We build school buses and keep our customers' fleets in spares. We need a pneumatic cylinder, with its control valve on it, that opens and shuts the two-leaf entrance door.

1. Quantity: 5,000 a year. Mid-priced: years without trouble count for more than the last saving.
2. It fits our bracket and door lever by 3/8 inch bolts, 435 mm apart with the door open and 585 mm with it shut (150 mm stroke). Allow 20 mm of length adjustment and 10° of misalignment.
3. Some bodies hold it at the rod end instead: by four M8 screws on a 32 mm square, or two opposed M12 x 1.25 pivot screws.
4. Air comes through one 1/4 inch tube at 2 to 8 bar. Pressure parts are good for 10 bar.
5. It pulls at least 240 N at 2 bar, and moves 60 kg at 6 bar.
6. Speed reaches 150 mm/s. The fitter sets opening and shutting separately. Exhaust air is muffled.
7. The driver's switch feeds either an "open" or a "shut" circuit: 12 V DC, 0.55 W, through one four-way plug. It must still switch at 10.5 V on a hot day.
8. A reversed supply does no harm, and a mechanic can see which circuit is live.
9. If current fails, the door stays as it is. If the bus's release valve dumps the air, the door moves by hand.
10. With air but no current, a mechanic can work the door at the unit with a pen, pushing no more than 25 N at 8 bar.
11. Room across the cylinder: 180 mm by 65 mm. Mass: 2.5 kg at most.
12. It stands damp, road salt, dust and 10 g road shocks, and a child hanging on its middle with the door shut (300 N).
13. Depots can change electrical parts, speed controls and end joints with hand tools.

---

**What the door asks**

The hardest case for force is opening the door at 2 bar, because the rod takes area from the pulling side. The hardest case for strength is 10 bar with the rod out, or a child hanging on it. Loss of current must not move the door, and loss of air must free it.

**Design decisions**

1. **Bore: 50 mm, with a 20 mm rod.** The pulling area is π/4 × (50² − 20²) = 1,649 mm², so 2 bar gives 330 N. I allow 60 N for seal drag, which leaves 270 N. A 40 mm bore with a 16 mm rod gives only 211 N before drag. A 63 mm bore with the same 4 mm wall is 71 mm outside and misses the 65 mm limit.

2. **Rod sized by the child, not the air.** At 10 bar the push is 1,963 N. A 12 mm rod would carry that without buckling, but a 3/8 inch thread in its end leaves 1.2 mm of wall. With both end joints set out 15 mm, the child's load bends the rod by 300 × 615 / 4 = 46.1 N·m. That is about 272 MPa in a 12 mm rod and 60 MPa in this one, which is ground to 19.9 mm. It is C45, hard chromed.

3. **Short body, long rod.** Stroke, piston and covers need a 250 mm body. The rod stands out 137 mm when in, to reach the lever. A longer barrel with a spacer would guide the rod better, but adds about 0.25 kg of tube. The price of the short body is a 26 mm span between the middles of the bush and the piston's wear ring when the rod is out. The child's load then puts up to 1.4 kN on the bush, or 2.9 MPa, and 1.5 kN on the wear ring, or 5.3 MPa.

4. **Covers screwed into the barrel.** Tie rods would fit the room, but add four rods with their nuts, and corners that hold dirt. Each cover has an M53 x 1.5 thread and is tightened to 80 N·m with threadlocker. With a friction factor of 0.2 that clamps with 80 / (0.2 × 0.053) = 7.5 kN, against 2.2 kN of air at 10 bar on the 53.4 mm seal seat. A screwed cover stops at any angle unless its thread is timed, so all four threads are cut to a set start. The ports then line up within 15°, and the air tube takes up the rest.

5. **Stops and guides.** A bronze bush guides the rod and an acetal ring guides the piston. Urethane bumpers, 3.5 mm high, end the stroke. Slots in them let air reach the whole piston at once.

6. **End joints: bought 3/8 inch rod ends.** In a close clevis their balls tilt only about 7°, because the race stands 1.15 mm inside the ball's face and meets the cheek 9.6 mm from the middle. Each shank can be set out 15 mm and locked by a nut, with 10.3 mm still in its hole. The rod turns freely, so the two bolts need not be parallel.

7. **A valve that stays where it was put.** A single coil with a return spring would move the door when current fails. I use a five-port spool with a coil-driven pilot at each end. Packing friction holds the spool: about 10 N by estimate, against 1 N from a 10 g shock on less than 10 g of moving parts. The 14 mm pilot pistons give 154 mm² × 0.2 MPa = 31 N at 2 bar. I allow 20 N of drag after a night's stand.

8. **Valve on a nipple, beside the barrel.** A bracket would need a second tube and more fittings. A 53 mm brass nipple in the rear port carries the valve and feeds the rear room. Its length lets the valve's elbow clear the barrel by 5 mm. One nylon tube feeds the front port.

9. **Speed.** At 150 mm/s the piston sweeps 1,963 mm² × 150 mm/s = 0.29 l/s. Through the valve's 3 mm supply drilling that is 42 m/s, so the passages do not set the speed. A needle in each exhaust does, with a silencer round it.

10. **Working it without current.** Each pilot housing holds a sprung button that is a small valve of its own. Pressed, it shuts the pilot's vent and feeds supply air to the pilot piston. At 8 bar it takes about 10 N of air, 6.7 N of spring and up to 2.5 N of drag, together 19 N.

11. **Electrics.** Each bought coil, with its lamp, takes 45 mA at 12 V, or 0.54 W. A small board under its cover carries a lamp, a surge diode and a series diode against a reversed supply. Four wires run through a corrugated loom, tied to the valve, to the latching plug.

**Making 5,000 a year**

- Barrel: 6063 tube, turned, threaded, honed, hard anodised.
- Covers: 6061 bar, turned and milled, with the timed thread cut after the port and flats; anodised.
- Rod, piston, bush, nipple, spool and pilot pistons: turned.
- Valve body: die cast in A380, because its steps and cored holes would be costly to mill. Ports, ends and bore are machined, and the outside painted.
- Pilot housings, spring caps and coil covers: moulded in glass-filled PBT. The housings' button lands are reamed afterwards.
- Buttons: moulded acetal, with the valve end turned so that no parting line crosses a ring's groove.
- Wear ring, bumpers and gaskets: moulded.
- Bought: seals, rod ends, fittings, restrictors, pilot valves, plugs, tube and loom.

**Assembly and depot work**

1. Press the bush into the front cover. Add the rod seal and O-ring, and slide the cover onto the rod from the piston end.
2. Fit the piston's rings and bumpers, and screw it to the rod with its O-ring and threadlocker.
3. Screw the rear cover home, feed the piston in through a sleeve, and screw the front cover home.
4. Fit and lock the rod ends.
5. Slide in the spool with one pilot piston on it, and press on the other. Add the housings, pilot valves and covers.
6. Fit the supply fitting before the restrictors, because the silencers stand close to its hexagon.
7. Turn the valve onto the nipple until it lies along the barrel. Push in the tube, tie the loom, test for leaks and set both speeds.

Rod ends, restrictors, pilot valves and coil plugs come off with hand tools. The threadlocked covers make resealing the cylinder a bench job.

**Check against the brief**

1. Volume: the processes suit it. Price: not costed. Years without trouble: not shown; seals, guides and valve need a life test.
2. Bolt centres 435 and 585 mm: met. Adjustment: met, 30 mm, but only toward longer. Misalignment: not met in a close clevis, about 7° against 10°. Before release, the rod ends must be changed for ones that tilt at least 10° between the same cheeks.
3. M8 and M12 mountings: met. A plate's opening must clear the 30 mm boss round the rod.
4. One 1/4 inch tube: met. 10 bar: the barrel's thinnest sealed wall, 2.3 mm, sees 1 × 26.7 / 2.3 = 12 MPa, against about 170 MPa at yield. The plastic pilot housings, their caps and screws are still to be worked out; proof test to follow.
5. Pull at 2 bar: 270 N, met if drag stays at 60 N. At 6 bar: 930 N against 589 N for 60 kg, met on the same terms.
6. Speed and noise: to be tested. Separate settings: met.
7. 0.54 W and one plug: met. Switching at 10.5 V when hot: to be tested. I estimate 0.5 N of pull against a 0.4 N spring, a thin margin, so the maker must first state its lowest voltage when hot.
8. Reversed supply: met by the series diode. Live circuit: each coil has its lamp, but the lamps face the cylinder, so how well they show from the side is to be tested. If they don't, the notch must move to the cover's side.
9. Door stays without current: met by estimate, to be tested. Free without air: met, against about 60 N of drag.
10. Pen force: 19 N straight in by estimate, but 19 / cos 30° = 22 N along a pen at the front button's slant, and 19 / (0.87 − 0.2 × 0.5) = 25 N with a friction factor of 0.2. That leaves nothing of the 25 N: the button needs a smaller vent land or a straight way in, and then a test. The buttons face the cylinder, so the pen must come in at a slant: past the barrel, about 30° off straight, for the front one, and past the rod end for the rear one.
11. Room: met, 163 mm with a needle fully open, by 58 mm. The supply tube leaves outward and has 28 mm of that room left to turn in, to be tried on the bus. Such nylon wants a bend radius of about 30 mm, so an elbow must replace the straight fitting, or the buyer be asked for a softer tube. Mass: about 2.1 kg, met by estimate.
12. Child's load: met on paper in the rod, with 60 MPa against about 305 MPa at yield. The shank of a rod end set out 15 mm sees 150 N × 39 mm / 60 mm³ = 98 MPa, plus 35 MPa from 10 bar of air: not shown until its maker gives the steel's yield. Shock: about 15 MPa in the nipple, whose brass yields above 120 MPa. Vibration and salt: to be tested. Damp and dust: not shown; the coil cover has open windows, so its board needs a coating.
13. Depot repair: met for the parts named. A worn button means a new pilot housing, because its cross pin sits below the surface in a blind hole and its spring cap is welded in.

Other weak spots: only its pipe thread, the tube and friction keep the valve from turning on the nipple. The front cover has 1.5 mm of metal between its port and the bush seat. Before release, the valve needs a strap or locking sealant, and that wall a sum with the bush pressed in.

design.py (build123d, millimetres) builds the pieces and their assembly, and ends with product, the parts list, where each made piece names the folder of its shop programs. Its other words: bodies: what moves as one, the first standing still; joins: how the copies of a body hold; joints: a tree, each at 0 in the pose drawn; holds_by: the pair that keeps a setting, or hand, or load; stops: copies that meet at the end of a range; springs: their two ends; cables: drawn only; order: each copy with the way it comes from, and how far; show: about six seconds of the product at work; stands: false if it is held, hung or bolted down; mounted: what a wall, door or bench holds; part_of: the larger machine; in_place: wound, tied or threaded where it sits; yearly: how many are made in a year; spec: the ratings, loads, sizes and flows of such a product; drives: what moves each axis; tools: tool points with their payload. Part 1 of 3:

FILE: design.py
"""Double-acting bus door cylinder, 50 bore x 150 stroke, with its 5/2 double-solenoid valve. The rod is in."""
import math
from collections import namedtuple

from build123d import *


# ---- Threads: major diameter, pitch, tap drill
Thread = namedtuple("Thread", "d pitch core")
COVER_THREAD = Thread(53, 1.5, 51.5)  # M53 x 1.5, screwed home on the flats to 80 N m, with threadlocker
# The four cover threads are timed, so that both ports stand in line, within 15 degrees, when the covers are home: on the ports' side (+x)
# a thread's groove lies a whole number of pitches, and this part of one, from its shoulder
THREAD_TIMING = {"cover": 0, "barrel": 0.5}
PISTON_THREAD = Thread(14, 1.5, 12.5)  # M14 x 1.5, with threadlocker
EYE_THREAD = Thread(9.525, 1.058, 8.5)  # 3/8-24 UNF; each eye can be set out 15 and locked by its nut
PIVOT_THREAD = Thread(12, 1.25, 10.8)  # M12 x 1.25
M8, M2, NEEDLE_THREAD = Thread(8, 1.25, 6.8), Thread(2, 0.4, 1.6), Thread(5, 0.5, 4.5)
PIPE_4, PIPE_8 = Thread(13.157, 1.337, 11.6), Thread(9.728, 0.907, 8.7)
PIPE_TAPER, PIPE_GAUGE = 1 / 16, 6  # R 1/4 has its full size 6 from the tip; it is drawn parallel
# R 1/4 is hand tight at 6 and R 1/8 at 4, and each is made up 1.5 to 2.25 turns further. The ports are cut with bottoming taps (lead 1.5 pitches),
# which leave 10.4 (10 in the valve) and 7.4 of full thread, against the 9.7 and 6.5 of ISO 7-1
PORT_TAP, PORT_DEPTH, EXHAUST_TAP, EXHAUST_DEPTH = 12.4, 14.5, 8.8, 10.2  # to the tap's tip, and drilled
VALVE_PORT_TAP, VALVE_PORT_DEPTH = 12, 14.1  # the valve's 1/4 ports stop short of the spool's galleries

# ---- Static O-rings on the covers and the rod's stud: a land, then the groove; the seat's 20 degree lead-in starts outside the ring
GASKET_LAND, GASKET_GROOVE, GASKET_PLAY, MOUTH_FLARE, MOUTH_LEN = 1.8, 2.5, 0.1, 1.3, 4.5
GASKET_AT, GASKET_TO = GASKET_LAND + GASKET_GROOVE / 2, GASKET_LAND + GASKET_GROOVE

# ---- Barrel and covers; a cover's z runs inward from its outer face
BARREL_D, BARREL_LEN = 58, 197
BORE, STROKE = 50, 150
REAR_LEN, FRONT_LEN, EDGE, SEAM = 26, 27, 0.6, 0.2
SPIGOT, GASKET_GROOVE_D, GASKET_SEAT_D = 11, 51, 53.4
RELIEF_FROM, RELIEF_TO = 11.5, 14  # inside each end of the barrel
LEAD_IN_D, LEAD_IN_TO = 52.2, 17  # 20 degrees for the piston seal, which is 51 across and passes the thread in a sleeve
FLATS, FLAT_LEN = 55, 24
PORT_AT, PORT_SPOT_D = 14, 16
AIRWAY_D, AIRWAY_X = 4, 15.5  # from each port into the barrel
BOSS_D, BOSS_H, WIPER_HOLE_D = 30, 2, 23
SEAL_GROOVE_D, SEAL_FROM, SEAL_TO, ROD_HOLE_D = 28, 0.5, 5.5, 20.6
BUSH_D, BUSH_LEN, BUSH_AT, BUSH_GRIP = 23, 25, 8, 0.07
BUSH_BORE = 20.05  # it closes to 20 when it is pressed in
PIVOT_AT, PIVOT_SEAT_D, PIVOT_SEAT, MOUNT_SQUARE = 13, 16, 2, 32
PIVOT_TAP, PIVOT_DEPTH, MOUNT_TAP, MOUNT_DEPTH = 10, 12, 12, 16
EYE_TAP, EYE_DEPTH = 27, 30

# ---- Rod and piston; the piston's z runs forward from its rear hub
ROD_D, ROD_PLAY, ROD_OUT, ROD_EDGE = 20, 0.1, 137, 1
ROD_FLATS, ROD_FLAT_LEN, ROD_TURN = 18, 8, -55
STUD_LEN, STUD_GROOVE_D, STUD_SEAT_D = 22, 12, 14.4
PISTON_D, PISTON_W, HUB_H, HUB_D, HUB_NECK_D, HUB_NECK = 49.2, 18, 2.2, 38, 36, 1.3
PISTON_SEAL_AT, PISTON_SEAL_W, PISTON_SEAL_D, PISTON_CORD = 4.6, 4.6, 44, 3.5
WEAR_AT, WEAR_W, WEAR_D, WEAR_WALL, WEAR_GAP, WEAR_PLAY = 11.8, 6, 46.7, 1.5, 2, 0.2
SPANNER_D, SPANNER_DEPTH, SPANNER_PITCH = 4, 5, 26  # pin spanner holes
BUMPER_D, BUMPER_H, BUMPER_SLOT_W, BUMPER_SLOT_H = 46, 3.5, 3, 0.8

# ---- Rod ends, 3/8 inch size, for the 3/8 inch bolts of the bracket and the door lever
EYE_D, EYE_W, EYE_AT, EYE_SHANK, EYE_NECK_D, EYE_NECK = 25.4, 8.6, 24, 49.3, 13, 15.7
RACE_D, RACE_W, BALL_D, BALL_W, BALL_BORE, BALL_PLAY = 21, 10.4, 18.3, 12.7, 9.525, 0.06
EYE_TILT = 24  # each way, until the bolt meets the race; 12 in a close clevis
NUT_AF, NUT_H, NUT_TURN, EYE_TURN = 14.3, 8.3, 40, 82

# ---- Nipple and one-touch fittings; a fitting's z runs from the tip of its thread
NIPPLE_LEN, TUBE_D, HEX_AF, FITTING_D = 53, 6.35, 14.3, 13  # fittings for 1/4 inch tube
ELBOW_HEX, ELBOW_BAND, ELBOW_RISE, ELBOW_ARM, ELBOW_R, INLET_HEX = 5, 1.5, 32, 15, 4.5, 9.5
GUIDE_H, SLEEVE_D, SLEEVE_OUT = 1.4, 8.2, 4.6
NIPPLE_BORE, NIPPLE_THREAD, FITTING_BORE, FITTING_THREAD, SWIVEL_D, SWIVEL_LEN = 8, 12, 4.6, 14, 8, 8
NIPPLE_IN, INLET_IN, ELBOW_IN = 8.5, 9, {"cover": 8, "valve": 9}  # how far each is screwed in
TUBE_BORE, TUBE_IN, TUBE_BITE, GUIDE_D, GUIDE_IN, SLEEVE_IN, TUBE_SEAL_H = 4.3, 15, 0.3, 10, 5.5, 3, 2

# ---- Exhaust restrictors; z runs outward from the valve's face
RESTRICTOR_IN, SILENCER_D, SILENCER_FROM, SILENCER_TO = 6, 15, 3, 14
RESTRICTOR_AF, RESTRICTOR_HEX_TO, RESTRICTOR_TOP, RESTRICTOR_STEM_D = 12, 18, 19.5, 9
LOCK_D, LOCK_H, KNOB_D, KNOB_FROM, KNOB_H = 10, 3, 8, 24.5, 5
NEEDLE_SEAT_D, NEEDLE_SEAT_AT, NEEDLE_ROOM_D, NEEDLE_ROOM_TO, NEEDLE_SHUT, NEEDLE_OPEN = 3.4, 4, 6.4, 13, 1.5, 1

# ---- Valve body; its origin is the middle of the spool, which runs along z
VALVE_LEN, VALVE_W, WORK_X, TOP_X, SUPPLY_X, BLOCK_LEN, BLOCK_R = 60, 18, -20, -11, 20, 36, 5
WORK_AT, EXHAUST_AT, CAST_DRAFT, CAST_STOCK = 9, 16, 1.5, 0.6
SPOOL_BORE, GALLERY_D, GALLERY_W, GALLERY_PITCH, FEED_D, WORK_FEED_Y = 9, 10.1, 1, 8, 3, 1.9
RAMP_LEN, RAMP_ANGLE = 1.8, 14  # a gallery is a shallow vee: its flanks lead a packing back into the bore from any height
REGISTER_D, REGISTER_DEPTH, REGISTER_EDGE = 16, 2.2, 0.3  # centres each pilot housing on the spool bore
SPOOL_MOUTH_D, SPOOL_MOUTH_LEN = 9.8, 0.7  # leads the packings in
VENT_Y, VENT_D = 6.4, 1.6  # from under each pilot piston into the manifold screw's hole
PILOT_WAY, PILOT_WAY_TO, PILOT_WAY_D = (9.7, -4.8), (5.9, -4.7, 3), 2.3  # from each end, under the exhaust port, into the supply port
FIXING_X, FIXING_AT, FIXING_D = 17, 26, 3.2
NOTCH_X, NOTCH_LEN, NOTCH_DEPTH, MANIFOLD_Y, MANIFOLD_AT, MANIFOLD_D = -5, 6, 4.8, 6.7, 21.2, 2.7
WORK_CORING, SUPPLY_CORING = (3.8, 11), (3.2, 7.8)  # diameter and depth of the holes that even out the casting's walls
CORING_Y, CORING_AT, CORING_DRAFT = 5.8, 9.6, 2.5
END_CORING, END_CORING_D, END_CORING_DEPTH = (10.9, 2.2), 4.2, 7
END_SCREWS = [(-7.8, 6.4), (13.6, -6.6)]
END_TAP, END_DEPTH, END_SCREW_LEN = 4.2, 4.8, 14  # with threadlocker

# ---- Spool and pilot pistons. Four packings (113 mm at 0.06 N/mm) and two lip seals (88 mm at 0.035), greased, drag 10 N,
# and 20 N after a night's stand, against 32 N of pilot force at 2.07 bar
SPOOL_D, SPOOL_LEN, SPOOL_WAIST_D, SPOOL_STROKE = 8.9, 54.4, 5.5, 4
SPOOL_PIN_D, SPOOL_PIN, SPOOL_PIN_GRIP = 4, 4, 0.04  # knurled
SPOOL_SEALS, SPOOL_LANDS, SPOOL_GROOVE_D, SPOOL_GROOVE = (7.1, 8.9, 22), (6.05, 9.95, 20.5), 5.6, 1.1  # from the middle
PACKING_D, PACKING_GRIP = 9.26, 0.08  # a packing sits 1.65 deep, gripped by root and flanks; a gallery leaves it 0.4 to lift
PACKING_CROWN_R, PACKING_WAIST, PACKING_FOOT = 0.5, 0.55, 0.3  # its waist leaves a sixth of the groove free
PILOT_BORE, PILOT_DEPTH, PILOT_D, PILOT_PIP, PILOT_HUB_D = 14, 6.2, 13.6, 0.3, 7
PILOT_GROOVE_D, PILOT_GROOVE, PILOT_LAND, LIP_H, LIP_SPREAD = 10, 2.15, 0.8, 2, 0.25  # the lips stand 0.25 a side over their seats

# ---- Pilot housing; z runs outward from the valve body's end
HOUSING_LEN, HOUSING_X, MOULD_DRAFT, HOUSING_R = 13.5, 19, 0.5, 0.8
BUTTON_AT, BUTTON_HEAD_D, HEAD_ROOM_D, PAD_H, PAD_W, PAD_LEN = 10, 5, 5.4, 2, 11, 8
SCREW_WINDOW, REBATE = 2.4, (2, 0.4, 4)  # in the sides: each screw's head shows; a shallow step at the button's edge
NOSE_D, NOSE_LEN, NOSE_MOUTH_D = 15.9, 2, 14.7  # the spigot round the pilot bore, with a lead-in for the lip
PILOT_IN_X, PILOT_EXHAUST_X, PILOT_OUT = 15, 9.6, (9.6, 3.4)  # the pilot valve's three ports
PILOT_HOLE_D, PORT_RING_D, PORT_RING_H, PISTON_FEED_D, PISTON_FEED_ANGLE = 1.2, 2.9, 0.6, 1, 35
GASKET_W, GASKET_WALL, GASKET_H, GASKET_RECESS, CHANNEL_DEPTH = 4.2, 1, 1.4, 1.1, 5
SCREW_HOLE_D, SCREW_SEAT_D, SCREW_SEAT = 2.3, 4.2, 3.1
SOLENOID_SCREWS, SOLENOID_PILOT_D, SOLENOID_PILOT, SOLENOID_SCREW_LEN = [(16, -3.7), (16, 3.7)], 1.4, 5.5, 16
INNER_POCKETS = [(-8.9, -5.5, 2, 3.6, 11.5), (10.2, 6.3, 6, 2.4, 11.5), (16.2, 5.4, 2.8, 4.2, 6), (10.2, 2, 3, 3.2, 6),
                 (16.7, -4, 2, 2, 6)]  # x, y, length, width, depth
OUTER_POCKETS = [(1.2, -4.1, 14.4, 1.6, 5.8), (-0.2, 4.1, 8, 1.6, 5.8)]

# ---- Manual override: a 3/2 valve between the pilot valve's exhaust port and the air (at rest) or the supply (pressed).
# Its bore has two lands, each with a cone; the three holes lie where no ring touches the wall. Places are the housing's x
BUTTON_TRAVEL, BUTTON_HEAD, BUTTON_NECK_D, BUTTON_D, BUTTON_WAIST_D, BUTTON_PIP = 2.2, 1.6, 2.3, 3.8, 2.6, (2.4, 0.8)
Land = namedtuple("Land", "d start end ring_at root")
VENT_LAND, SUPPLY_LAND = Land(4, 7, 10.2, 5.5, 2.7), Land(3.5, 10.8, 12.2, 11.5, 2.2)  # the rings are squeezed 17%, one at a time
VENT_ROOM_D, SUPPLY_ROOM_D, RING_LEAD = 4.7, 4.2, 1
BUTTON_GROOVE, BUTTON_COLLAR, BUTTON_PLAY = 1.1, 0.6, 0.1  # each groove has a full collar on both sides
PIN_D, PIN_SPRUNG, PIN_WALL, PIN_LEN, PIN_OFFSET = 1.5, 0.08, 0.2, 8, 2  # a coiled pin that springs out against its hole
SPRING_D, SPRING_WIRE = 3.4, 0.4  # 3.1 N at rest and 6.7 N pressed, against 1 to 2.5 N of drag; it needs no air to return
CAP_D, CAP_LEN, CAP_FLOOR, CAP_BORE = 5.2, 2, 0.7, 3.6  # shuts the spring's room; welded in by ultrasound, with a shear joint
CAP_SHEAR, CAP_WELD, CAP_PLAY = 0.2, 1, 0.1  # the band that melts stands 0.2 a side over the bore; the nose centres the cap first

# ---- Solenoid pilot valve; z runs outward from the pilot housing's end
SOLENOID_LEN, SOLENOID_W, SOLENOID_END_X, COVER_X, COIL_X, COVER_WALL = 14, 10, 18.6, -10, 8, 0.9
SOLENOID_SEAT, SOCKET_X, SOCKET_LEN, SOCKET_H, PLUG_OUT, LEAD_Y, LEAD_SLEEVE_D = 11.5, -6, 7.6, 4.5, 12, 2.3, 4.2
COIL_D, COIL_BORE, YOKE_X, CORE_X, NOZZLE_X, PLUNGER_ROOM_D, PLUNGER_LIFT = 7.6, 4.4, -4.2, 1.8, 10.8, 6.2, 0.15
YOKE_T, YOKE_H, YOKE_WINDOW, RETURN_D = 1.6, 5.4, 4.4, 0.8  # its heights are from the coil's axis
POLE_D, POLE_T = 6.6, 2  # the plate that closes the yoke round the plunger
ORIFICE_D, NOZZLE_TIP_D = 0.6, 0.7  # the plunger's spring shuts the nozzle with 0.4 N, and the coil pulls with 1 N
LATCH_X, LATCH_AT, LATCH_SIZE, LAMP_NOTCH = 6, 5, 2, (2.4, 3.2)
BOARD_X, BOARD_AT, BOARD_SIZE, BOARD_T = -6.8, 6.7, (12, 7.6), 0.8
PLUS_SIDE = 1  # of the lamp board and the coil plug: the red wire lies toward +y
COIL_PADS, PLUG_PADS, PAD_HOLE_D, TERMINAL_D, TERMINAL_POST_D = (-0.3, 2.6), (4.4, 1.27), 0.8, 0.6, 1.3  # along the board and to each side
HEADER_X, HEADER_W, HEADER_PLAY, SOCKET_INSIDE = -5.8, 5, 0.1, (5.6, 7.2)
CRIMP_D, CRIMP_LEN, PLUG_PLAY, PLUG_KEY = 2.2, 4.4, 0.1, (0.7, 1)
ARM_X, ARM_T, ARM_W, ARM_ROOT, HOOK_AT, HOOK, HOOK_LEAD = -9.9, 0.9, 3, 9, 2.4, 1, 1.8  # the coil plug's latch, from the socket's floor

# ---- Harness and air tube, in the product's frame
WIRE_D, LOOM_D, LOOM_ROOT_D, LOOM_BORE, LOOM_PITCH, TAPE_LEN, TAPE_END_D = 1.4, 10.4, 8.8, 6.4, 2.6, 26, 8
LOOM_PATH = [(90, -16, 57), (86.5, -16, 72), (82.5, -15, 90), (81, -14.3, 103), (79, -14.3, 124), (77, -14, 143),
             (74.5, -13, 166), (70.5, -12, 183), (65, -11, 197), (55, -9, 215)]
TUBE_BOW = [(45, 0, 122), (50, 0, 146), (54, 0, 172), (55.5, 0, 196), (54, 0, 231)]
TIE_W, TIE_T, TIE_AT, TIE_HEAD, TIE_PITCH, TIE_TEETH = 3.6, 1.1, 3.2, (6, 5.5, 6.5), 1.2, 6
SMALL_TIE_W, SMALL_TIE_HEAD, SMALL_TIE_ALONG = 2.5, (3.5, 4.5, 4.5), 17.2
PLUG_SIZE, PLUG_AT, PLUG_TURN, PLUG_LEAN = (20, 12, 33), (48, -8.5, 225), -57, -9
PLUG_SKIRT, PLUG_CATCH_W, PLUG_CATCH, PLUG_LOCK = 9, 7, (16, 22, 30), (10, 21)  # the catch's and the terminal lock's heights
PLUG_WALL, PLUG_MOUTH, CONTACT_PITCH, CONTACT_D, CONTACT_AT = 1.2, 12, 4.2, 2.4, 5
FRONT_SLACK = [(81, -3, 144), (87, -7, 138), (90, -11, 120), (92, -11.5, 103), (104, -12.5, 82), (110, -14, 63), (105, -16, 52), (96, -16, 50)]
REAR_SLACK = [(72, -2, -3), (60, -5, 4), (49, -8, 11), (51, -10, 19), (70, -13, 27), (88, -15, 39)]

# ---- Where things stand
REAR_Z = VALVE_LEN / 2 + HOUSING_LEN + SOLENOID_LEN + PLUG_OUT - WORK_AT - PORT_AT  # the rear coil's plug is the lowest piece
BARREL_Z = REAR_Z + REAR_LEN
FRONT_Z = BARREL_Z + BARREL_LEN + FRONT_LEN
PISTON_LEN = PISTON_W + 2 * HUB_H
PISTON_Z = BARREL_Z + SPIGOT + BUMPER_H - HUB_H
ROD_Z = PISTON_Z + PISTON_LEN
ROD_LEN = FRONT_Z + ROD_OUT - ROD_Z
REAR_EYE_Z, FRONT_EYE_Z = REAR_Z - EYE_AT, FRONT_Z + ROD_OUT + EYE_AT
PORT_X = FLATS / 2
VALVE_X = PORT_X + NIPPLE_LEN - 2 * NIPPLE_IN - WORK_X
VALVE_Z = REAR_Z + PORT_AT + WORK_AT
PILOT_LEN = VALVE_LEN / 2 + PILOT_DEPTH - (SPOOL_LEN + SPOOL_STROKE) / 2
BUTTON_X = TOP_X - PAD_H
BUTTON_NECK_TO = BUTTON_HEAD + BUTTON_TRAVEL + PIN_D
BUTTON_LEN = SUPPLY_LAND.ring_at + BUTTON_GROOVE / 2 + BUTTON_COLLAR - BUTTON_X  # to the spring's seat
PIN_X = BUTTON_X + BUTTON_NECK_TO - PIN_D / 2
SPRING_FITTED = HOUSING_X - CAP_FLOOR - BUTTON_X - BUTTON_LEN
COIL_AT = SOLENOID_LEN / 2
TUBE_ENDS = [(VALVE_X + WORK_X + ELBOW_IN["valve"] - ELBOW_RISE, 0, VALVE_Z + WORK_AT + ELBOW_ARM),
             (PORT_X - ELBOW_IN["cover"] + ELBOW_RISE, 0, FRONT_Z - PORT_AT - ELBOW_ARM)]
MOUNT_HOLES = [(i * MOUNT_SQUARE / 2, j * MOUNT_SQUARE / 2) for i, j in ((1, 1), (-1, 1), (-1, -1), (1, -1))]
ON_BASE = (Align.CENTER, Align.CENTER, Align.MIN)
ALONG_X, AGAINST_X, FLIP = Rot(0, 90, 0), Rot(0, -90, 0), Rot(180, 0, 0)


# ---- Sketches and features that many pieces share
def half_section(points):
    """Half of a round piece's section, from (diameter, z) corners."""
    with BuildSketch(Plane.XZ) as section:
        Polygon(*[(d / 2, z) for d, z in points], align=None)
    return section.sketch


def turned(points):
    with BuildPart() as piece:
        revolve(half_section(points), Axis.Z)
    return piece.part


def ring(outside, inside, z0, z1):
    return turned([(inside, z0), (outside, z0), (outside, z1), (inside, z1)])


def hole(at, along, wall):
    """Cuts a round hole from a point along a direction; wall lists its (diameter, depth) corners."""
    closed = [(0, wall[0][1]), *wall] + ([(0, wall[-1][1])] if wall[-1][0] else [])
    add(Plane(at, z_dir=along) * turned(closed), mode=Mode.SUBTRACT)


def drilled(d, depth, point=True):
    return [(d, 0), (d, depth)] + [(0, depth + 0.3 * d)] * point


def tapped(thread, tap, depth, point=True, start=0, lead=0.4):
    return [(thread.d + 2 * lead, start), (thread.d, start + lead), (thread.d, tap), (thread.core, tap), *drilled(thread.core, depth, point)[1:]]


def drafted(d, depth, draft=MOULD_DRAFT):
    return [(d, 0), (d - 2 * depth * math.tan(math.radians(draft)), depth)]


def cored(d, depth, draft):
    """What a die's core pin leaves: drafted, with its tip eased."""
    mouth, (tip, _) = drafted(d, depth - 0.5, draft)
    return [mouth, (tip, depth - 0.5), (tip - 0.3, depth - 0.15), (tip - 1, depth)]


def block(xs, ys, zs, mode=Mode.ADD):
    with Locations((sum(xs) / 2, sum(ys) / 2, sum(zs) / 2)):
        Box(*(abs(b - a) for a, b in (xs, ys, zs)), mode=mode)


def across(width):
    return -width / 2, width / 2


def hexagon(af, z0, z1):
    """A hexagon with its corners turned off at 30 degrees."""
    corner = af / math.cos(math.pi / 6) + 0.2
    drop = (corner - af + 0.4) / 2 * math.tan(math.pi / 6)
    with BuildPart() as piece:
        with BuildSketch(Plane.XY.offset(z0)):
            RegularPolygon(af / 2, 6, major_radius=False)
        extrude(amount=z1 - z0)
        revolve(half_section([(0, z0), (af - 0.4, z0), (corner, z0 + drop), (corner, z1 - drop), (af - 0.4, z1), (0, z1)]), Axis.Z,
                mode=Mode.INTERSECT)
    return piece.part


def knurled(d, z0, z1, teeth):
    with BuildPart() as piece:
        revolve(half_section([(0, z0), (d - 0.8, z0), (d, z0 + 0.4), (d, z1 - 0.4), (d - 0.8, z1), (0, z1)]), Axis.Z)
        with BuildSketch(Plane.XY.offset(z0)):
            with PolarLocations(d / 2, teeth):
                Rectangle(0.45, 0.45, rotation=45)
        extrude(amount=z1 - z0, mode=Mode.SUBTRACT)
    return piece.part


def grooved(d, grooves):
    """The corners of grooves (from, to, root diameter) in a diameter d."""
    return [p for a, b, root in grooves for p in ((d, a), (root, a), (root, b), (d, b))]


def gasket_mouth(seat_d, thread):
    """A lead-in cone and an O-ring's seat, in front of a thread."""
    return [(seat_d + MOUTH_FLARE, 0), (seat_d, GASKET_LAND), (seat_d, MOUTH_LEN), (thread.d, MOUTH_LEN)]


def gasket_neck(seat_d, root, thread):
    """From a shoulder: the land, and the O-ring's groove, which is also the thread's relief."""
    land = seat_d - GASKET_PLAY
    return [(land, 0), (land, GASKET_LAND), (root, GASKET_LAND), (root, GASKET_TO), (thread.d, GASKET_TO)]


# ---- Cylinder
BARREL_MOUTH = [*gasket_mouth(GASKET_SEAT_D, COVER_THREAD), (COVER_THREAD.d, RELIEF_FROM),
                (GASKET_SEAT_D, RELIEF_FROM), (GASKET_SEAT_D, RELIEF_TO), (LEAD_IN_D, RELIEF_TO), (BORE, LEAD_IN_TO)]


def make_barrel():
    end = [(BARREL_D, SEAM), (BARREL_D - 2 * SEAM, 0), *BARREL_MOUTH]
    with BuildPart() as barrel:
        revolve(half_section(end + [(d, BARREL_LEN - z) for d, z in reversed(end)]), Axis.Z)
    return barrel.part


def cover_outside(length):
    """From the outer face to the end of the spigot."""
    neck = [(d, length + z) for d, z in gasket_neck(GASKET_SEAT_D, GASKET_GROOVE_D, COVER_THREAD)]
    return [(BARREL_D - 2 * EDGE, 0), (BARREL_D, EDGE), (BARREL_D, length - SEAM), (BARREL_D - 2 * SEAM, length), *neck,
            (COVER_THREAD.d, length + SPIGOT - 1), (COVER_THREAD.d - 2, length + SPIGOT)]


def flats_and_port(length):
    for side in (-1, 1):
        block(across(BARREL_D), (side * FLATS / 2, side * BARREL_D), (0, FLAT_LEN), Mode.SUBTRACT)
    hole((PORT_X, 0, PORT_AT), (-1, 0, 0), [(PORT_SPOT_D, -2), (PORT_SPOT_D, 0), *tapped(PIPE_4, PORT_TAP, PORT_DEPTH, point=False)])
    hole((AIRWAY_X, 0, length + SPIGOT), (0, 0, -1), drilled(AIRWAY_D, length + SPIGOT - PORT_AT - 3))


def make_rear_cover():
    with BuildPart() as cover:
        revolve(half_section([(0, 0), *cover_outside(REAR_LEN), (0, REAR_LEN + SPIGOT)]), Axis.Z)
        flats_and_port(REAR_LEN)
        hole((0, 0, 0), (0, 0, 1), tapped(EYE_THREAD, EYE_TAP, EYE_DEPTH))
    return cover.part


FRONT_BOSS = [(BOSS_D - 0.6, -BOSS_H), (BOSS_D, 0.3 - BOSS_H), (BOSS_D, 0)]
FRONT_BORE = [(BUSH_D + 1, FRONT_LEN + SPIGOT), (BUSH_D, FRONT_LEN + SPIGOT - 1), (BUSH_D, BUSH_AT), (ROD_HOLE_D, BUSH_AT),
              (ROD_HOLE_D, SEAL_TO),
              (SEAL_GROOVE_D, SEAL_TO), (SEAL_GROOVE_D, SEAL_FROM), (WIPER_HOLE_D, SEAL_FROM), (WIPER_HOLE_D, -BOSS_H)]


def make_front_cover():
    with BuildPart() as cover:
        revolve(half_section(FRONT_BOSS + cover_outside(FRONT_LEN) + FRONT_BORE), Axis.Z)
        flats_and_port(FRONT_LEN)
        for side in (-1, 1):  # blind pivot holes
            hole((0, side * FLATS / 2, PIVOT_AT), (0, -side, 0),
                 [(PIVOT_SEAT_D, 0), (PIVOT_SEAT_D, PIVOT_SEAT), *tapped(PIVOT_THREAD, PIVOT_TAP, PIVOT_DEPTH, point=False, start=PIVOT_SEAT)])
        for x, y in MOUNT_HOLES:
            hole((x, y, 0), (0, 0, 1), tapped(M8, MOUNT_TAP, MOUNT_DEPTH))
    return cover.part


BUSH_OUTSIDE = [(BUSH_D - 0.6, 0), (BUSH_D + BUSH_GRIP, 1), (BUSH_D + BUSH_GRIP, BUSH_LEN - 1), (BUSH_D - 0.6, BUSH_LEN)]
BUSH_INSIDE = [(BUSH_BORE + 0.8, BUSH_LEN), (BUSH_BORE, BUSH_LEN - 0.4), (BUSH_BORE, 0.4), (BUSH_BORE + 0.8, 0)]


def make_rod_bush():
    with BuildPart() as bush:
        revolve(half_section(BUSH_OUTSIDE + BUSH_INSIDE), Axis.Z)
    return bush.part


def make_rod_seal():
    """A pressure lip that faces the piston, and a wiper lip in the boss."""
    lip, heel, mid = ROD_D - 0.6, ROD_D + 0.6, (ROD_D + SEAL_GROOVE_D) / 2
    with BuildPart() as seal:
        revolve(half_section([(lip, 0.3 - BOSS_H), (heel, 0.3 - BOSS_H), (WIPER_HOLE_D - 0.4, SEAL_FROM), (SEAL_GROOVE_D - 0.4, SEAL_FROM),
                              (SEAL_GROOVE_D + 0.5, SEAL_TO - 1), (SEAL_GROOVE_D - 1.4, SEAL_TO - 0.4), (mid, SEAL_TO - 2.8),
                              (ROD_D + 1.4, SEAL_TO - 0.4), (lip, SEAL_TO - 1), (heel, SEAL_FROM + 0.6)]), Axis.Z)
    return seal.part


def make_rod():
    """The rod reaches far past the cover when it is in, to meet the door's lever."""
    d, stud = ROD_D - ROD_PLAY, PISTON_THREAD.d
    neck = [(across_neck, -z) for across_neck, z in reversed(gasket_neck(STUD_SEAT_D, STUD_GROOVE_D, PISTON_THREAD))]
    with BuildPart() as rod:
        revolve(half_section([(0, -STUD_LEN), (stud - 2, -STUD_LEN), (stud, 1 - STUD_LEN), *neck, (d - 1, 0), (d, 1.5),
                              (d, ROD_LEN - ROD_EDGE), (d - 2 * ROD_EDGE, ROD_LEN), (0, ROD_LEN)]), Axis.Z)
        for side in (-1, 1):
            block(across(ROD_D), (side * ROD_FLATS / 2, side * ROD_D), (ROD_LEN - ROD_FLAT_LEN, ROD_LEN), Mode.SUBTRACT)
        hole((0, 0, ROD_LEN), (0, 0, -1), tapped(EYE_THREAD, EYE_TAP, EYE_DEPTH))
    return rod.part


PISTON_GROOVES = [(PISTON_SEAL_AT, PISTON_SEAL_AT + PISTON_SEAL_W, PISTON_SEAL_D), (WEAR_AT, WEAR_AT + WEAR_W, WEAR_D)]
PISTON_HUB = [(HUB_D - 0.8, 0), (HUB_D, 0.4), (HUB_D, HUB_H - HUB_NECK), (HUB_NECK_D, HUB_H - HUB_NECK), (HUB_NECK_D, HUB_H),
              (PISTON_D - 0.8, HUB_H), (PISTON_D, HUB_H + 0.4)]
PISTON_MOUTH = gasket_mouth(STUD_SEAT_D, PISTON_THREAD)


def make_piston():
    outside = PISTON_HUB + grooved(PISTON_D, PISTON_GROOVES) + [(d, PISTON_LEN - z) for d, z in reversed(PISTON_HUB)]
    with BuildPart() as piston:
        revolve(half_section([(0, 0), *outside, (0, PISTON_LEN)]), Axis.Z)
        hole((0, 0, PISTON_LEN), (0, 0, -1), PISTON_MOUTH + [(PISTON_THREAD.d, PISTON_LEN)])
        for y in across(SPANNER_PITCH):
            hole((0, y, 0), (0, 0, 1), drilled(SPANNER_D, SPANNER_DEPTH))
    return piston.part


def make_wear_ring():
    with BuildPart() as wear:
        with BuildSketch():
            Circle(WEAR_D / 2 + WEAR_WALL)
            Circle(WEAR_D / 2, mode=Mode.SUBTRACT)
            with Locations((-WEAR_D / 2, 0)):
                Rectangle(4 * WEAR_WALL, WEAR_GAP, mode=Mode.SUBTRACT)
        extrude(amount=(WEAR_W - WEAR_PLAY) / 2, both=True)
    return wear.part


def make_bumper():
    """Its lip snaps behind the piston's hub; the slots let air reach the whole piston at the end of the stroke."""
    with BuildPart() as bumper:
        revolve(half_section([(HUB_NECK_D, 0), (BUMPER_D, 0), (BUMPER_D - 0.6, BUMPER_H), (HUB_D + 0.8, BUMPER_H), (HUB_D + 0.2, HUB_NECK - 0.1),
                              (HUB_NECK_D, HUB_NECK - 0.1)]), Axis.Z)
        with Locations((0, 0, BUMPER_H)), PolarLocations(0, 2, 45, 180):
            Box(BUMPER_D + 2, BUMPER_SLOT_W, 2 * BUMPER_SLOT_H, mode=Mode.SUBTRACT)
    return bumper.part


# ---- Rod ends: the bolt runs along y, the shank points to -z
def about_bolt(d, inside=0):
    with BuildSketch(Plane.XZ) as circle:
        Circle(d / 2)
        if inside:
            Circle(inside / 2, mode=Mode.SUBTRACT)
    return circle.sketch


def make_eye_housing():
    d, tangent = EYE_THREAD.d, math.radians(32)
    with BuildPart() as eye:
        with BuildSketch(Plane.XZ):
            with BuildLine():
                head = CenterArc((0, 0), EYE_D / 2, 90, -90 - math.degrees(tangent))
                Polyline(head @ 1, (EYE_NECK_D / 2, 0.8 - EYE_NECK), (d / 2, -EYE_NECK), (d / 2, 1 - EYE_SHANK), (d / 2 - 1, -EYE_SHANK),
                         (0, -EYE_SHANK), head @ 0)
            make_face()
        revolve(axis=Axis.Z)
        for side in (-1, 1):
            with BuildSketch(Plane.YZ):
                Polygon(*[(side * y, z) for y, z in ((EYE_W / 2, EYE_D), (EYE_W / 2, -EYE_D / 2), (EYE_THREAD.d / 2 + 0.6, -EYE_NECK),
                                                     (EYE_D, -EYE_NECK), (EYE_D, EYE_D))[::side]], align=None)
            extrude(amount=EYE_D, both=True, mode=Mode.SUBTRACT)
        extrude(about_bolt(RACE_D), EYE_W, both=True, mode=Mode.SUBTRACT)
    return eye.part


def make_eye_race():
    with BuildPart() as race:
        extrude(about_bolt(RACE_D), RACE_W / 2, both=True)
        fillet(race.edges().filter_by(GeomType.CIRCLE), (RACE_W - EYE_W) / 2)
        Sphere((BALL_D + BALL_PLAY) / 2, rotation=(90, 0, 0), mode=Mode.SUBTRACT)
    return race.part


def make_eye_ball():
    with BuildPart() as ball:
        Sphere(BALL_D / 2, rotation=(90, 0, 0))
        Box(EYE_D, BALL_W, EYE_D, mode=Mode.INTERSECT)
        hole((0, -BALL_W / 2, 0), (0, 1, 0), [(BALL_BORE + 1, 0), (BALL_BORE, 0.5), (BALL_BORE, BALL_W - 0.5), (BALL_BORE + 1, BALL_W)])
    return ball.part


def make_jam_nut():
    with BuildPart() as nut:
        add(hexagon(NUT_AF, 0, NUT_H))
        hole((0, 0, 0), (0, 0, 1), drilled(EYE_THREAD.d, NUT_H, point=False))
    return nut.part


# ---- Air fittings
PIPE_END = [(PIPE_4.d - 2, 0), (PIPE_4.d, 1)]


def make_nipple():
    end = [(NIPPLE_BORE, 0), *PIPE_END]
    with BuildPart() as nipple:
        revolve(half_section(end + [(d, NIPPLE_LEN - z) for d, z in reversed(end)]), Axis.Z)
    return nipple.part


TUBE_SOCKET = [(GUIDE_D, 0), (GUIDE_D, 2), (GUIDE_D + 0.8, 2), (GUIDE_D, 3.5), (GUIDE_D, GUIDE_IN + TUBE_SEAL_H),
               (TUBE_D + 0.1, GUIDE_IN + TUBE_SEAL_H),
               (TUBE_D + 0.1, TUBE_IN - SLEEVE_OUT), (FITTING_BORE, TUBE_IN - SLEEVE_OUT)]


def make_elbow_stud():
    top = FITTING_THREAD + ELBOW_HEX
    with BuildPart() as stud:
        revolve(half_section([(0, 0), *PIPE_END, (PIPE_4.d, FITTING_THREAD), (SWIVEL_D, FITTING_THREAD), (SWIVEL_D, top + SWIVEL_LEN),
                              (0, top + SWIVEL_LEN)]), Axis.Z)
        add(hexagon(HEX_AF, FITTING_THREAD, top))
        hole((0, 0, 0), (0, 0, 1), [(8, 0), (8, 4), (FITTING_BORE, 6), (FITTING_BORE, top + SWIVEL_LEN)])
    return stud.part


def make_elbow_band():
    return ring(FITTING_D - 0.4, SWIVEL_D, FITTING_THREAD + ELBOW_HEX, FITTING_THREAD + ELBOW_HEX + ELBOW_BAND)


def make_elbow_body():
    """It swivels on the stud; the tube leaves along +x."""
    foot, r = FITTING_THREAD + ELBOW_HEX + ELBOW_BAND, FITTING_D / 2
    with BuildPart() as elbow:
        with Locations(Plane((-r, 0, ELBOW_RISE), z_dir=(1, 0, 0))):
            Cylinder(r, ELBOW_ARM + r, align=ON_BASE)
        with Locations((0, 0, foot)):
            Cylinder(r - 0.2, ELBOW_RISE - foot, align=ON_BASE)
        fillet(elbow.faces().sort_by(Axis.X)[0].edges(), ELBOW_R)
        hole((0, 0, foot), (0, 0, 1), [(SWIVEL_D, 0), (SWIVEL_D, SWIVEL_LEN - ELBOW_BAND), (FITTING_BORE + 0.4, SWIVEL_LEN - ELBOW_BAND),
                                       (FITTING_BORE + 0.4, ELBOW_RISE - foot + 3)])
        hole((ELBOW_ARM, 0, ELBOW_RISE), (-1, 0, 0), TUBE_SOCKET + [(FITTING_BORE, ELBOW_ARM)])
    return elbow.part


def make_inlet_body():
    top = FITTING_THREAD + INLET_HEX
    with BuildPart() as inlet:
        revolve(half_section([(0, 0), *PIPE_END, (PIPE_4.d, FITTING_THREAD), (0, FITTING_THREAD)]), Axis.Z)
        add(hexagon(HEX_AF, FITTING_THREAD, top))
        hole((0, 0, top), (0, 0, -1), TUBE_SOCKET + [(FITTING_BORE, top)])
    return inlet.part


def make_grab_ring():
    """The steel guide in a fitting's mouth, with the lip that bites the tube; z points out of the mouth."""
    return turned([(SLEEVE_D, GUIDE_H), (FITTING_D - 1.2, GUIDE_H), (FITTING_D - 0.2, GUIDE_H - 0.5), (FITTING_D - 0.2, 0), (GUIDE_D, 0),
                   (GUIDE_D, -2),
                   (GUIDE_D + 0.8, -2), (GUIDE_D, -3.5), (GUIDE_D, -GUIDE_IN), (TUBE_D - TUBE_BITE, -GUIDE_IN),
                   (TUBE_D - TUBE_BITE, 0.2 - GUIDE_IN),
                   (SLEEVE_D + 0.9, -SLEEVE_IN - 0.5), (SLEEVE_D + 0.9, 1 - SLEEVE_IN), (SLEEVE_D, 1 - SLEEVE_IN)])


def make_release_sleeve():
    bore, flange = TUBE_D + 0.15, FITTING_D - 0.6
    return turned([(bore, -SLEEVE_IN), (SLEEVE_D, -SLEEVE_IN), (SLEEVE_D + 0.8, 1 - SLEEVE_IN), (SLEEVE_D, 1 - SLEEVE_IN),
                   (SLEEVE_D, SLEEVE_OUT - 1.8), (flange, SLEEVE_OUT - 1.8), (flange, SLEEVE_OUT - 0.6),
                   (flange - 1.4, SLEEVE_OUT), (bore + 0.8, SLEEVE_OUT), (bore, SLEEVE_OUT - 0.4)])


def make_tube_seal():
    """A ring that is squeezed against the tube, the body and the grab ring."""
    z, mid, half = -GUIDE_IN - TUBE_SEAL_H / 2, (TUBE_D + GUIDE_D) / 2, TUBE_SEAL_H / 2 + 0.2
    return turned([(TUBE_D - 0.5, z), (mid, z - half), (GUIDE_D + 0.5, z), (mid, z + half)])


def make_air_tube():
    low, high = (Vector(p) for p in TUBE_ENDS)
    out, inside = Vector(0, 0, SLEEVE_OUT + 1), Vector(0, 0, TUBE_IN - SLEEVE_OUT)
    with BuildPart() as tube:
        with BuildLine() as path:
            Line(low - inside, low + out)
            Spline(low + out, *TUBE_BOW, high - out, tangents=((0, 0, 1), (0, 0, 1)))
            Line(high - out, high + inside)
        with BuildSketch(Plane(low - inside)):
            Circle(TUBE_D / 2)
            Circle(TUBE_BORE / 2, mode=Mode.SUBTRACT)
        sweep(path=path.wire())
    return tube.part


def make_restrictor_body():
    with BuildPart() as restrictor:
        revolve(half_section([(0, -RESTRICTOR_IN), (PIPE_8.d - 1.4, -RESTRICTOR_IN), (PIPE_8.d, 0.7 - RESTRICTOR_IN), (PIPE_8.d, SILENCER_FROM),
                              (RESTRICTOR_STEM_D, SILENCER_FROM), (RESTRICTOR_STEM_D, RESTRICTOR_TOP), (0, RESTRICTOR_TOP)]), Axis.Z)
        add(hexagon(RESTRICTOR_AF, SILENCER_TO, RESTRICTOR_HEX_TO))
        hole((0, 0, 0), (0, 0, 1), [(5, -RESTRICTOR_IN), (5, 0), (NEEDLE_SEAT_D, 1), (NEEDLE_SEAT_D, NEEDLE_SEAT_AT),
                                    (NEEDLE_ROOM_D, NEEDLE_SEAT_AT),
                                    (NEEDLE_ROOM_D, NEEDLE_ROOM_TO), (NEEDLE_THREAD.d, NEEDLE_ROOM_TO), (NEEDLE_THREAD.d, RESTRICTOR_TOP)])
        hole((0, -RESTRICTOR_STEM_D, NEEDLE_SEAT_AT + 3), (0, 1, 0), drilled(3.4, 2 * RESTRICTOR_STEM_D, point=False))
    return restrictor.part


def make_silencer():
    """A ribbed shell of porous resin round the restrictor's outlets."""
    a, b, d = SILENCER_FROM, SILENCER_TO, SILENCER_D
    ribs = [(z, z + 0.8, d - 0.8) for z in (a + 3.6, a + 5.6, a + 7.6)]
    with BuildPart() as silencer:
        revolve(half_section([(RESTRICTOR_STEM_D, a), (d - 1.2, a), (d, a + 0.6), *grooved(d, ribs), (d, b - 1), (d - 2, b),
                              (RESTRICTOR_STEM_D, b),
                              (RESTRICTOR_STEM_D, b - 1.5), (d - 3.4, b - 1.5), (d - 3.4, a + 1.5), (RESTRICTOR_STEM_D, a + 1.5)]), Axis.Z)
        for z0, z1, _ in ribs:
            block(across(4), across(d + 2), (z0 + 0.1, z1 - 0.1), Mode.SUBTRACT)
    return silencer.part


def make_needle():
    """Its cone shuts the seat; its collar keeps it captive."""
    shut, collar = NEEDLE_SEAT_AT + NEEDLE_SHUT, NEEDLE_ROOM_TO - NEEDLE_OPEN
    with BuildPart() as needle:
        revolve(half_section([(0, shut - 2.5), (1, shut - 2.5), (NEEDLE_SEAT_D, shut), (4, shut), (4, collar - 1),
                              (NEEDLE_ROOM_D - 0.2, collar - 1),
                              (NEEDLE_ROOM_D - 0.2, collar), (NEEDLE_THREAD.d, collar), (NEEDLE_THREAD.d, KNOB_FROM), (0, KNOB_FROM)]), Axis.Z)
        add(knurled(KNOB_D, KNOB_FROM, KNOB_FROM + KNOB_H, 16))
    return needle.part


def make_lock_nut():
    with BuildPart() as nut:
        add(knurled(LOCK_D, RESTRICTOR_TOP, RESTRICTOR_TOP + LOCK_H, 24))
        hole((0, 0, RESTRICTOR_TOP), (0, 0, 1), drilled(NEEDLE_THREAD.d, LOCK_H, point=False))
    return nut.part


# ---- Valve
WORK_PORTS = [(s * WORK_AT, s * GALLERY_PITCH) for s in (-1, 1)]
SUPPLY_PORTS = [(0, PIPE_4, VALVE_PORT_TAP, VALVE_PORT_DEPTH)] + [(s * EXHAUST_AT, PIPE_8, EXHAUST_TAP, EXHAUST_DEPTH) for s in (-1, 1)]
RAMP_D = SPOOL_BORE + 2 * RAMP_LEN * math.tan(math.radians(RAMP_ANGLE))
GALLERIES = [k * GALLERY_PITCH for k in range(-2, 3)]
CORINGS = [((WORK_X, s * CORING_Y, 0), (1, 0, 0), *WORK_CORING) for s in (-1, 1)]
CORINGS += [((SUPPLY_X, s * CORING_Y, z), (-1, 0, 0), *SUPPLY_CORING) for s in (-1, 1) for z in (-CORING_AT, CORING_AT)]
CORINGS += [((END_CORING[0], s * END_CORING[1], s * VALVE_LEN / 2), (0, 0, -s), END_CORING_D, END_CORING_DEPTH) for s in (-1, 1)]


def pilot_way(s):
    """The drilling that takes supply air to the front (1) or rear (-1) end: its start, just outside the face, its direction and its depth."""
    mouth, (x, y, z) = Vector(PILOT_WAY[0], s * PILOT_WAY[1], s * VALVE_LEN / 2), PILOT_WAY_TO
    way = Vector(x, s * y, s * z) - mouth
    return mouth - way.normalized() * 0.2, way.normalized(), way.length


def valve_casting():
    """The outside as cast, with stock on the port faces and the ends."""
    end, step, work, supply = VALVE_LEN / 2 + CAST_STOCK, BLOCK_LEN / 2, WORK_X - CAST_STOCK, SUPPLY_X + CAST_STOCK
    half = [(work, step), (TOP_X, step), (TOP_X, end), (supply, end)]
    with BuildPart() as casting:
        with BuildSketch(Plane.XZ):
            Polygon(*half, *[(x, -z) for x, z in reversed(half)], align=None)
        extrude(amount=VALVE_W / 2, both=True, taper=CAST_DRAFT)
        far_side = casting.faces().sort_by(Axis.Y)[-1]
        fillet([e for e in far_side.edges().filter_by(Axis.X) if e.center().X < TOP_X], BLOCK_R)
        for s in (-1, 1):
            with BuildSketch(Plane((0, s * (VALVE_W / 2 - NOTCH_DEPTH), 0), x_dir=(1, 0, 0), z_dir=(0, s, 0))):
                with Locations((NOTCH_X, -step - 0.2)):
                    Rectangle(NOTCH_X - TOP_X + 1, NOTCH_LEN, align=(Align.MAX, Align.MAX))
            extrude(amount=NOTCH_DEPTH, taper=-CAST_DRAFT, mode=Mode.SUBTRACT)
    return casting.part


def make_valve_body():
    with BuildPart() as valve:
        add(valve_casting())
        block((WORK_X, SUPPLY_X), across(2 * VALVE_W), across(VALVE_LEN), Mode.INTERSECT)
        end = VALVE_LEN / 2
        edge = [(SPOOL_BORE, GALLERY_W / 2 + RAMP_LEN), (RAMP_D, GALLERY_W / 2), (GALLERY_D, GALLERY_W / 2)]
        galleries = [(d, z + s * dz) for z in GALLERIES for s in (-1, 1) for d, dz in edge[::-s]]
        floor = end - REGISTER_DEPTH
        mouth = [(SPOOL_BORE, floor - SPOOL_MOUTH_LEN), (SPOOL_MOUTH_D, floor), (REGISTER_D, floor), (REGISTER_D, end - REGISTER_EDGE),
                 (REGISTER_D + 2 * REGISTER_EDGE, end)]
        hole((0, 0, 0), (0, 0, 1), [(d, -z) for d, z in reversed(mouth)] + galleries + mouth)
        for at, along, d, depth in CORINGS:
            hole(at, along, cored(d, depth, CORING_DRAFT))
        for port, feed in WORK_PORTS:
            hole((WORK_X, 0, port), (1, 0, 0), tapped(PIPE_4, VALVE_PORT_TAP, VALVE_PORT_DEPTH, point=False))
            for y in (-WORK_FEED_Y, WORK_FEED_Y):
                hole((WORK_X, y, feed), (1, 0, 0), drilled(FEED_D, -WORK_X, point=False))
        for z, thread, tap, depth in SUPPLY_PORTS:
            hole((SUPPLY_X, 0, z), (-1, 0, 0), tapped(thread, tap, depth, point=False))
            hole((SUPPLY_X, 0, z), (-1, 0, 0), drilled(FEED_D, SUPPLY_X, point=False))
        for s in (-1, 1):
            at, along, depth = pilot_way(s)
            hole(at, along, drilled(PILOT_WAY_D, depth))
            hole((0, s * VENT_Y, s * end), (0, 0, -s), drilled(VENT_D, end - MANIFOLD_AT))
            for x, y in END_SCREWS:
                hole((x, s * y, s * end), (0, 0, -s), tapped(M2, END_TAP, END_DEPTH, lead=0.2))
            hole((SUPPLY_X, s * MANIFOLD_Y, s * MANIFOLD_AT), (-1, 0, 0), drilled(MANIFOLD_D, SUPPLY_X - NOTCH_X + 1, point=False))
            hole((FIXING_X, -VALVE_W / 2, s * FIXING_AT), (0, 1, 0), drilled(FIXING_D, VALVE_W, point=False))
    return valve.part


SPOOL_SEAL_Z = sorted(s * z for z in SPOOL_SEALS for s in (-1, 1))
SPOOL_GROOVES = [(z - SPOOL_GROOVE / 2, z + SPOOL_GROOVE / 2, SPOOL_GROOVE_D) for z in SPOOL_SEAL_Z]
SPOOL_WAISTS = [(a, b, SPOOL_WAIST_D) for a, b in ((-SPOOL_LANDS[2], -SPOOL_LANDS[1]), (-SPOOL_LANDS[0], SPOOL_LANDS[0]), SPOOL_LANDS[1:])]
SPOOL_END = [(SPOOL_D, SPOOL_LEN / 2 - 0.3), (SPOOL_D - 0.6, SPOOL_LEN / 2), (SPOOL_PIN_D + SPOOL_PIN_GRIP, SPOOL_LEN / 2),
             (SPOOL_PIN_D + SPOOL_PIN_GRIP, SPOOL_LEN / 2 + SPOOL_PIN - 0.3), (SPOOL_PIN_D - 0.6, SPOOL_LEN / 2 + SPOOL_PIN),
             (0, SPOOL_LEN / 2 + SPOOL_PIN)]


def make_spool():
    with BuildPart() as spool:
        revolve(half_section([(d, -z) for d, z in reversed(SPOOL_END)] + grooved(SPOOL_D, sorted(SPOOL_GROOVES + SPOOL_WAISTS)) + SPOOL_END), Axis.Z)
    return spool.part

def make_spool_seal():
    """A tall packing with a round crown, a waist that gives and a foot that grips, as it sits stretched on the spool."""
    foot, half, crown = SPOOL_GROOVE_D / 2 - PACKING_GRIP, SPOOL_GROOVE / 2, PACKING_D / 2 - PACKING_CROWN_R
    flank = [(foot, half + PACKING_GRIP), (foot + PACKING_FOOT, half), (foot + 2 * PACKING_FOOT, PACKING_WAIST / 2), (crown, PACKING_WAIST / 2)]
    with BuildPart() as seal:
        with BuildSketch(Plane.XZ):
            Polygon(*[(r, -z) for r, z in flank], *reversed(flank), align=None)
            with Locations((crown, 0)):
                Circle(PACKING_CROWN_R)
        revolve(axis=Axis.Z)
    return seal.part


PILOT_SEAL_AT = PILOT_LEN - PILOT_PIP - PILOT_LAND - PILOT_GROOVE
PILOT_HEAD_AT = PILOT_SEAL_AT - PILOT_LAND


def make_pilot_piston():
    """The pip stops the spool, and leaves the air room to get behind the head."""
    groove, top = (PILOT_SEAL_AT, PILOT_SEAL_AT + PILOT_GROOVE, PILOT_GROOVE_D), PILOT_LEN - PILOT_PIP
    with BuildPart() as piston:
        revolve(half_section([(0, 0), (PILOT_HUB_D - 0.6, 0), (PILOT_HUB_D, 0.3), (PILOT_HUB_D, PILOT_HEAD_AT), (PILOT_D, PILOT_HEAD_AT),
                              *grooved(PILOT_D, [groove]),
                              (PILOT_D, top), (SPOOL_PIN_D, top), (SPOOL_PIN_D, PILOT_LEN), (0, PILOT_LEN)]), Axis.Z)
        hole((0, 0, 0), (0, 0, 1), drilled(SPOOL_PIN_D, SPOOL_PIN + 0.5))
    return piston.part


def make_pilot_seal():
    """A U-cup; z runs from its heel to its lips, which face the pilot air."""
    inner, outer = PILOT_GROOVE_D - 2 * LIP_SPREAD, PILOT_BORE + 2 * LIP_SPREAD
    return turned([(PILOT_GROOVE_D, 0), (PILOT_D - 0.2, 0), (outer, LIP_H - 0.3), (outer - 0.9, LIP_H), ((inner + outer) / 2, 0.8),
                   (inner + 0.9, LIP_H), (inner, LIP_H - 0.3)])


def transfer_slot(width):
    """From the body's pilot drilling across to the solenoid's inlet."""
    a, b = Vector(PILOT_WAY), Vector(PILOT_IN_X, 0)
    with BuildSketch() as slot:
        SlotCenterPoint((a + b) / 2, b, width)
    return slot.sketch


# The override's bore as the two slides leave it, in (diameter, x); the lands keep stock for the reamers
REAM_STOCK = 0.15
BUTTON_CORE = [(HEAD_ROOM_D, BUTTON_X), (VENT_ROOM_D, VENT_LAND.start - RING_LEAD), (VENT_LAND.d - REAM_STOCK, VENT_LAND.start + 0.2),
               (VENT_LAND.d - REAM_STOCK, VENT_LAND.end), (SUPPLY_LAND.d - REAM_STOCK, SUPPLY_LAND.start + 0.2),
               (SUPPLY_LAND.d - REAM_STOCK, SUPPLY_LAND.end - 0.2)]
SPRING_CORE = [BUTTON_CORE[-1], (SUPPLY_ROOM_D, SUPPLY_LAND.end + RING_LEAD), (SUPPLY_ROOM_D + 0.1, HOUSING_X - CAP_LEN),
               (CAP_D, HOUSING_X - CAP_LEN), (CAP_D, HOUSING_X)]
FEED_WAY = Vector(-math.sin(math.radians(PISTON_FEED_ANGLE)), 0, -math.cos(math.radians(PISTON_FEED_ANGLE)))
FEED_FROM = Vector(*PILOT_OUT, HOUSING_LEN - PORT_RING_H) - FEED_WAY * 0.4
FEED_LEN = (PILOT_DEPTH - 0.4 - FEED_FROM.Z) / FEED_WAY.Z
PILOT_PORTS = [(PILOT_IN_X, 0), (PILOT_EXHAUST_X, 0), PILOT_OUT]
HOUSING_END = Plane((0, 0, HOUSING_LEN), x_dir=(1, 0, 0), z_dir=(0, 0, -1))


def housing_outside():
    with BuildPart() as housing:
        with BuildSketch(HOUSING_END):
            with Locations((TOP_X, 0)):
                RectangleRounded(HOUSING_X - TOP_X, VALVE_W, HOUSING_R, align=(Align.MIN, Align.CENTER))
        extrude(amount=HOUSING_LEN, taper=MOULD_DRAFT)
        with BuildSketch(HOUSING_END):
            with Locations((BUTTON_X, 0)):
                RectangleRounded(2 * PAD_H, PAD_W, HOUSING_R, align=(Align.MIN, Align.CENTER))
        extrude(amount=PAD_LEN, taper=MOULD_DRAFT)
        add(ring(NOSE_D, 0, -NOSE_LEN, 0))
    return housing.part


def pocket(plane, x, y, length, width, depth, draft=MOULD_DRAFT):
    """Cores a moulding out, to keep its walls even."""
    lean = depth * math.tan(math.radians(draft))
    sections = []
    for level, less in ((0, 0), (depth, lean)):
        with BuildSketch(plane.offset(level)) as section:
            with Locations((x, y)):
                RectangleRounded(length - 2 * less, width - 2 * less, 0.6 - less)
        sections.append(section.sketch)
    loft(sections, mode=Mode.SUBTRACT)


def screw_seat(x, y):
    """A screw's counterbore, with a window to the nearer side."""
    with BuildPart() as seat:
        add(Plane((x, y, HOUSING_LEN), z_dir=(0, 0, -1)) * turned([(0, 0), *drafted(SCREW_SEAT_D, SCREW_SEAT), (0, SCREW_SEAT)]))
        with BuildSketch(Plane.XY.offset(HOUSING_LEN)):
            with Locations((x, y + math.copysign(SCREW_SEAT_D / 2, y))):
                Rectangle(SCREW_WINDOW, SCREW_SEAT_D)
        extrude(amount=-SCREW_SEAT, taper=3 * MOULD_DRAFT)
    return seat.part


def housing_moulding():
    """As moulded, before the override's lands are reamed, and the pin's hole and the piston's feed are drilled."""
    outer, inward = HOUSING_LEN, (0, 0, -1)
    with BuildPart() as housing:
        add(housing_outside())
        hole((0, 0, 0), (0, 0, 1), [(NOSE_MOUTH_D, -NOSE_LEN), (PILOT_BORE, 1 - NOSE_LEN), (PILOT_BORE, PILOT_DEPTH)])
        extrude(transfer_slot(GASKET_W + 0.2), GASKET_RECESS, mode=Mode.SUBTRACT)
        channel = GASKET_W - 2 * GASKET_WALL - 0.2
        loft([transfer_slot(channel), Pos(0, 0, CHANNEL_DEPTH) * transfer_slot(channel - 0.1)], mode=Mode.SUBTRACT)
        for plane, rows in ((Plane.XY, INNER_POCKETS), (HOUSING_END, [(x, -y, *sizes) for x, y, *sizes in OUTER_POCKETS])):
            for row in rows:
                pocket(plane, *row)
        length, depth, height = REBATE
        for side in (-1, 1):
            pocket(Plane.XY, TOP_X, side * VALVE_W / 2, 2 * length, 2 * depth + 0.5, height)
        hole((0, 0, BUTTON_AT), (1, 0, 0), BUTTON_CORE + SPRING_CORE[1:])
        hole((PILOT_IN_X, 0, 0), (0, 0, 1), drafted(PILOT_HOLE_D + 0.2, BUTTON_AT))
        for x, y in PILOT_PORTS:
            hole((x, y, outer), inward, drilled(PORT_RING_D, PORT_RING_H, point=False))
        for x in (PILOT_IN_X, PILOT_EXHAUST_X):
            hole((x, 0, outer), inward, drilled(PILOT_HOLE_D, outer - BUTTON_AT, point=False))
        for x, y in END_SCREWS:
            add(screw_seat(x, y), mode=Mode.SUBTRACT)
            hole((x, y, 0), (0, 0, 1), drafted(SCREW_HOLE_D + 0.1, outer - SCREW_SEAT))
        for x, y in SOLENOID_SCREWS:
            hole((x, y, outer), inward, drafted(SOLENOID_PILOT_D, SOLENOID_PILOT))
    return housing.part


def make_pilot_housing():
    """The pilot valve's outlet runs straight to the pilot piston; its inlet and its exhaust open into the override's bore."""
    with BuildPart() as housing:
        add(housing_moulding())
        for land, to in ((VENT_LAND, VENT_LAND.end), (SUPPLY_LAND, SUPPLY_LAND.end + RING_LEAD)):
            hole((0, 0, BUTTON_AT), (1, 0, 0), drilled(land.d, to, point=False))
        hole((PIN_X, PIN_OFFSET, HOUSING_LEN), (0, 0, -1), drilled(PIN_D, PIN_LEN + 0.2))
        hole(FEED_FROM, FEED_WAY, drilled(PISTON_FEED_D, FEED_LEN))
    return housing.part


def make_spring_cap():
    """As moulded: its band melts into the housing's bore. Its z runs inward from the housing's side."""
    band, nose = CAP_D + 2 * CAP_SHEAR, CAP_D - CAP_PLAY
    with BuildPart() as cap:
        revolve(half_section([(0, 0), (band, 0), (band, CAP_WELD - CAP_SHEAR), (nose, CAP_WELD), (nose, CAP_LEN - 0.2), (nose - 0.4, CAP_LEN),
                              (0, CAP_LEN)]), Axis.Z)
        hole((0, 0, CAP_LEN), (0, 0, -1), drilled(CAP_BORE, CAP_LEN - CAP_FLOOR, point=False))
    return cap.part


def make_housing_gasket():
    with BuildPart() as gasket:
        extrude(transfer_slot(GASKET_W), GASKET_H)
        extrude(transfer_slot(GASKET_W - 2 * GASKET_WALL), GASKET_H, mode=Mode.SUBTRACT)
        fillet(gasket.edges().group_by(Axis.Z)[0] + gasket.edges().group_by(Axis.Z)[-1], 0.45)
    return gasket.part


BUTTON_SEALS = [land.ring_at - BUTTON_X for land in (VENT_LAND, SUPPLY_LAND)]
BUTTON_SHANK_TO, BUTTON_STEP = (BUTTON_SEALS[0] + s * (BUTTON_GROOVE / 2 + BUTTON_COLLAR) for s in (-1, 1))
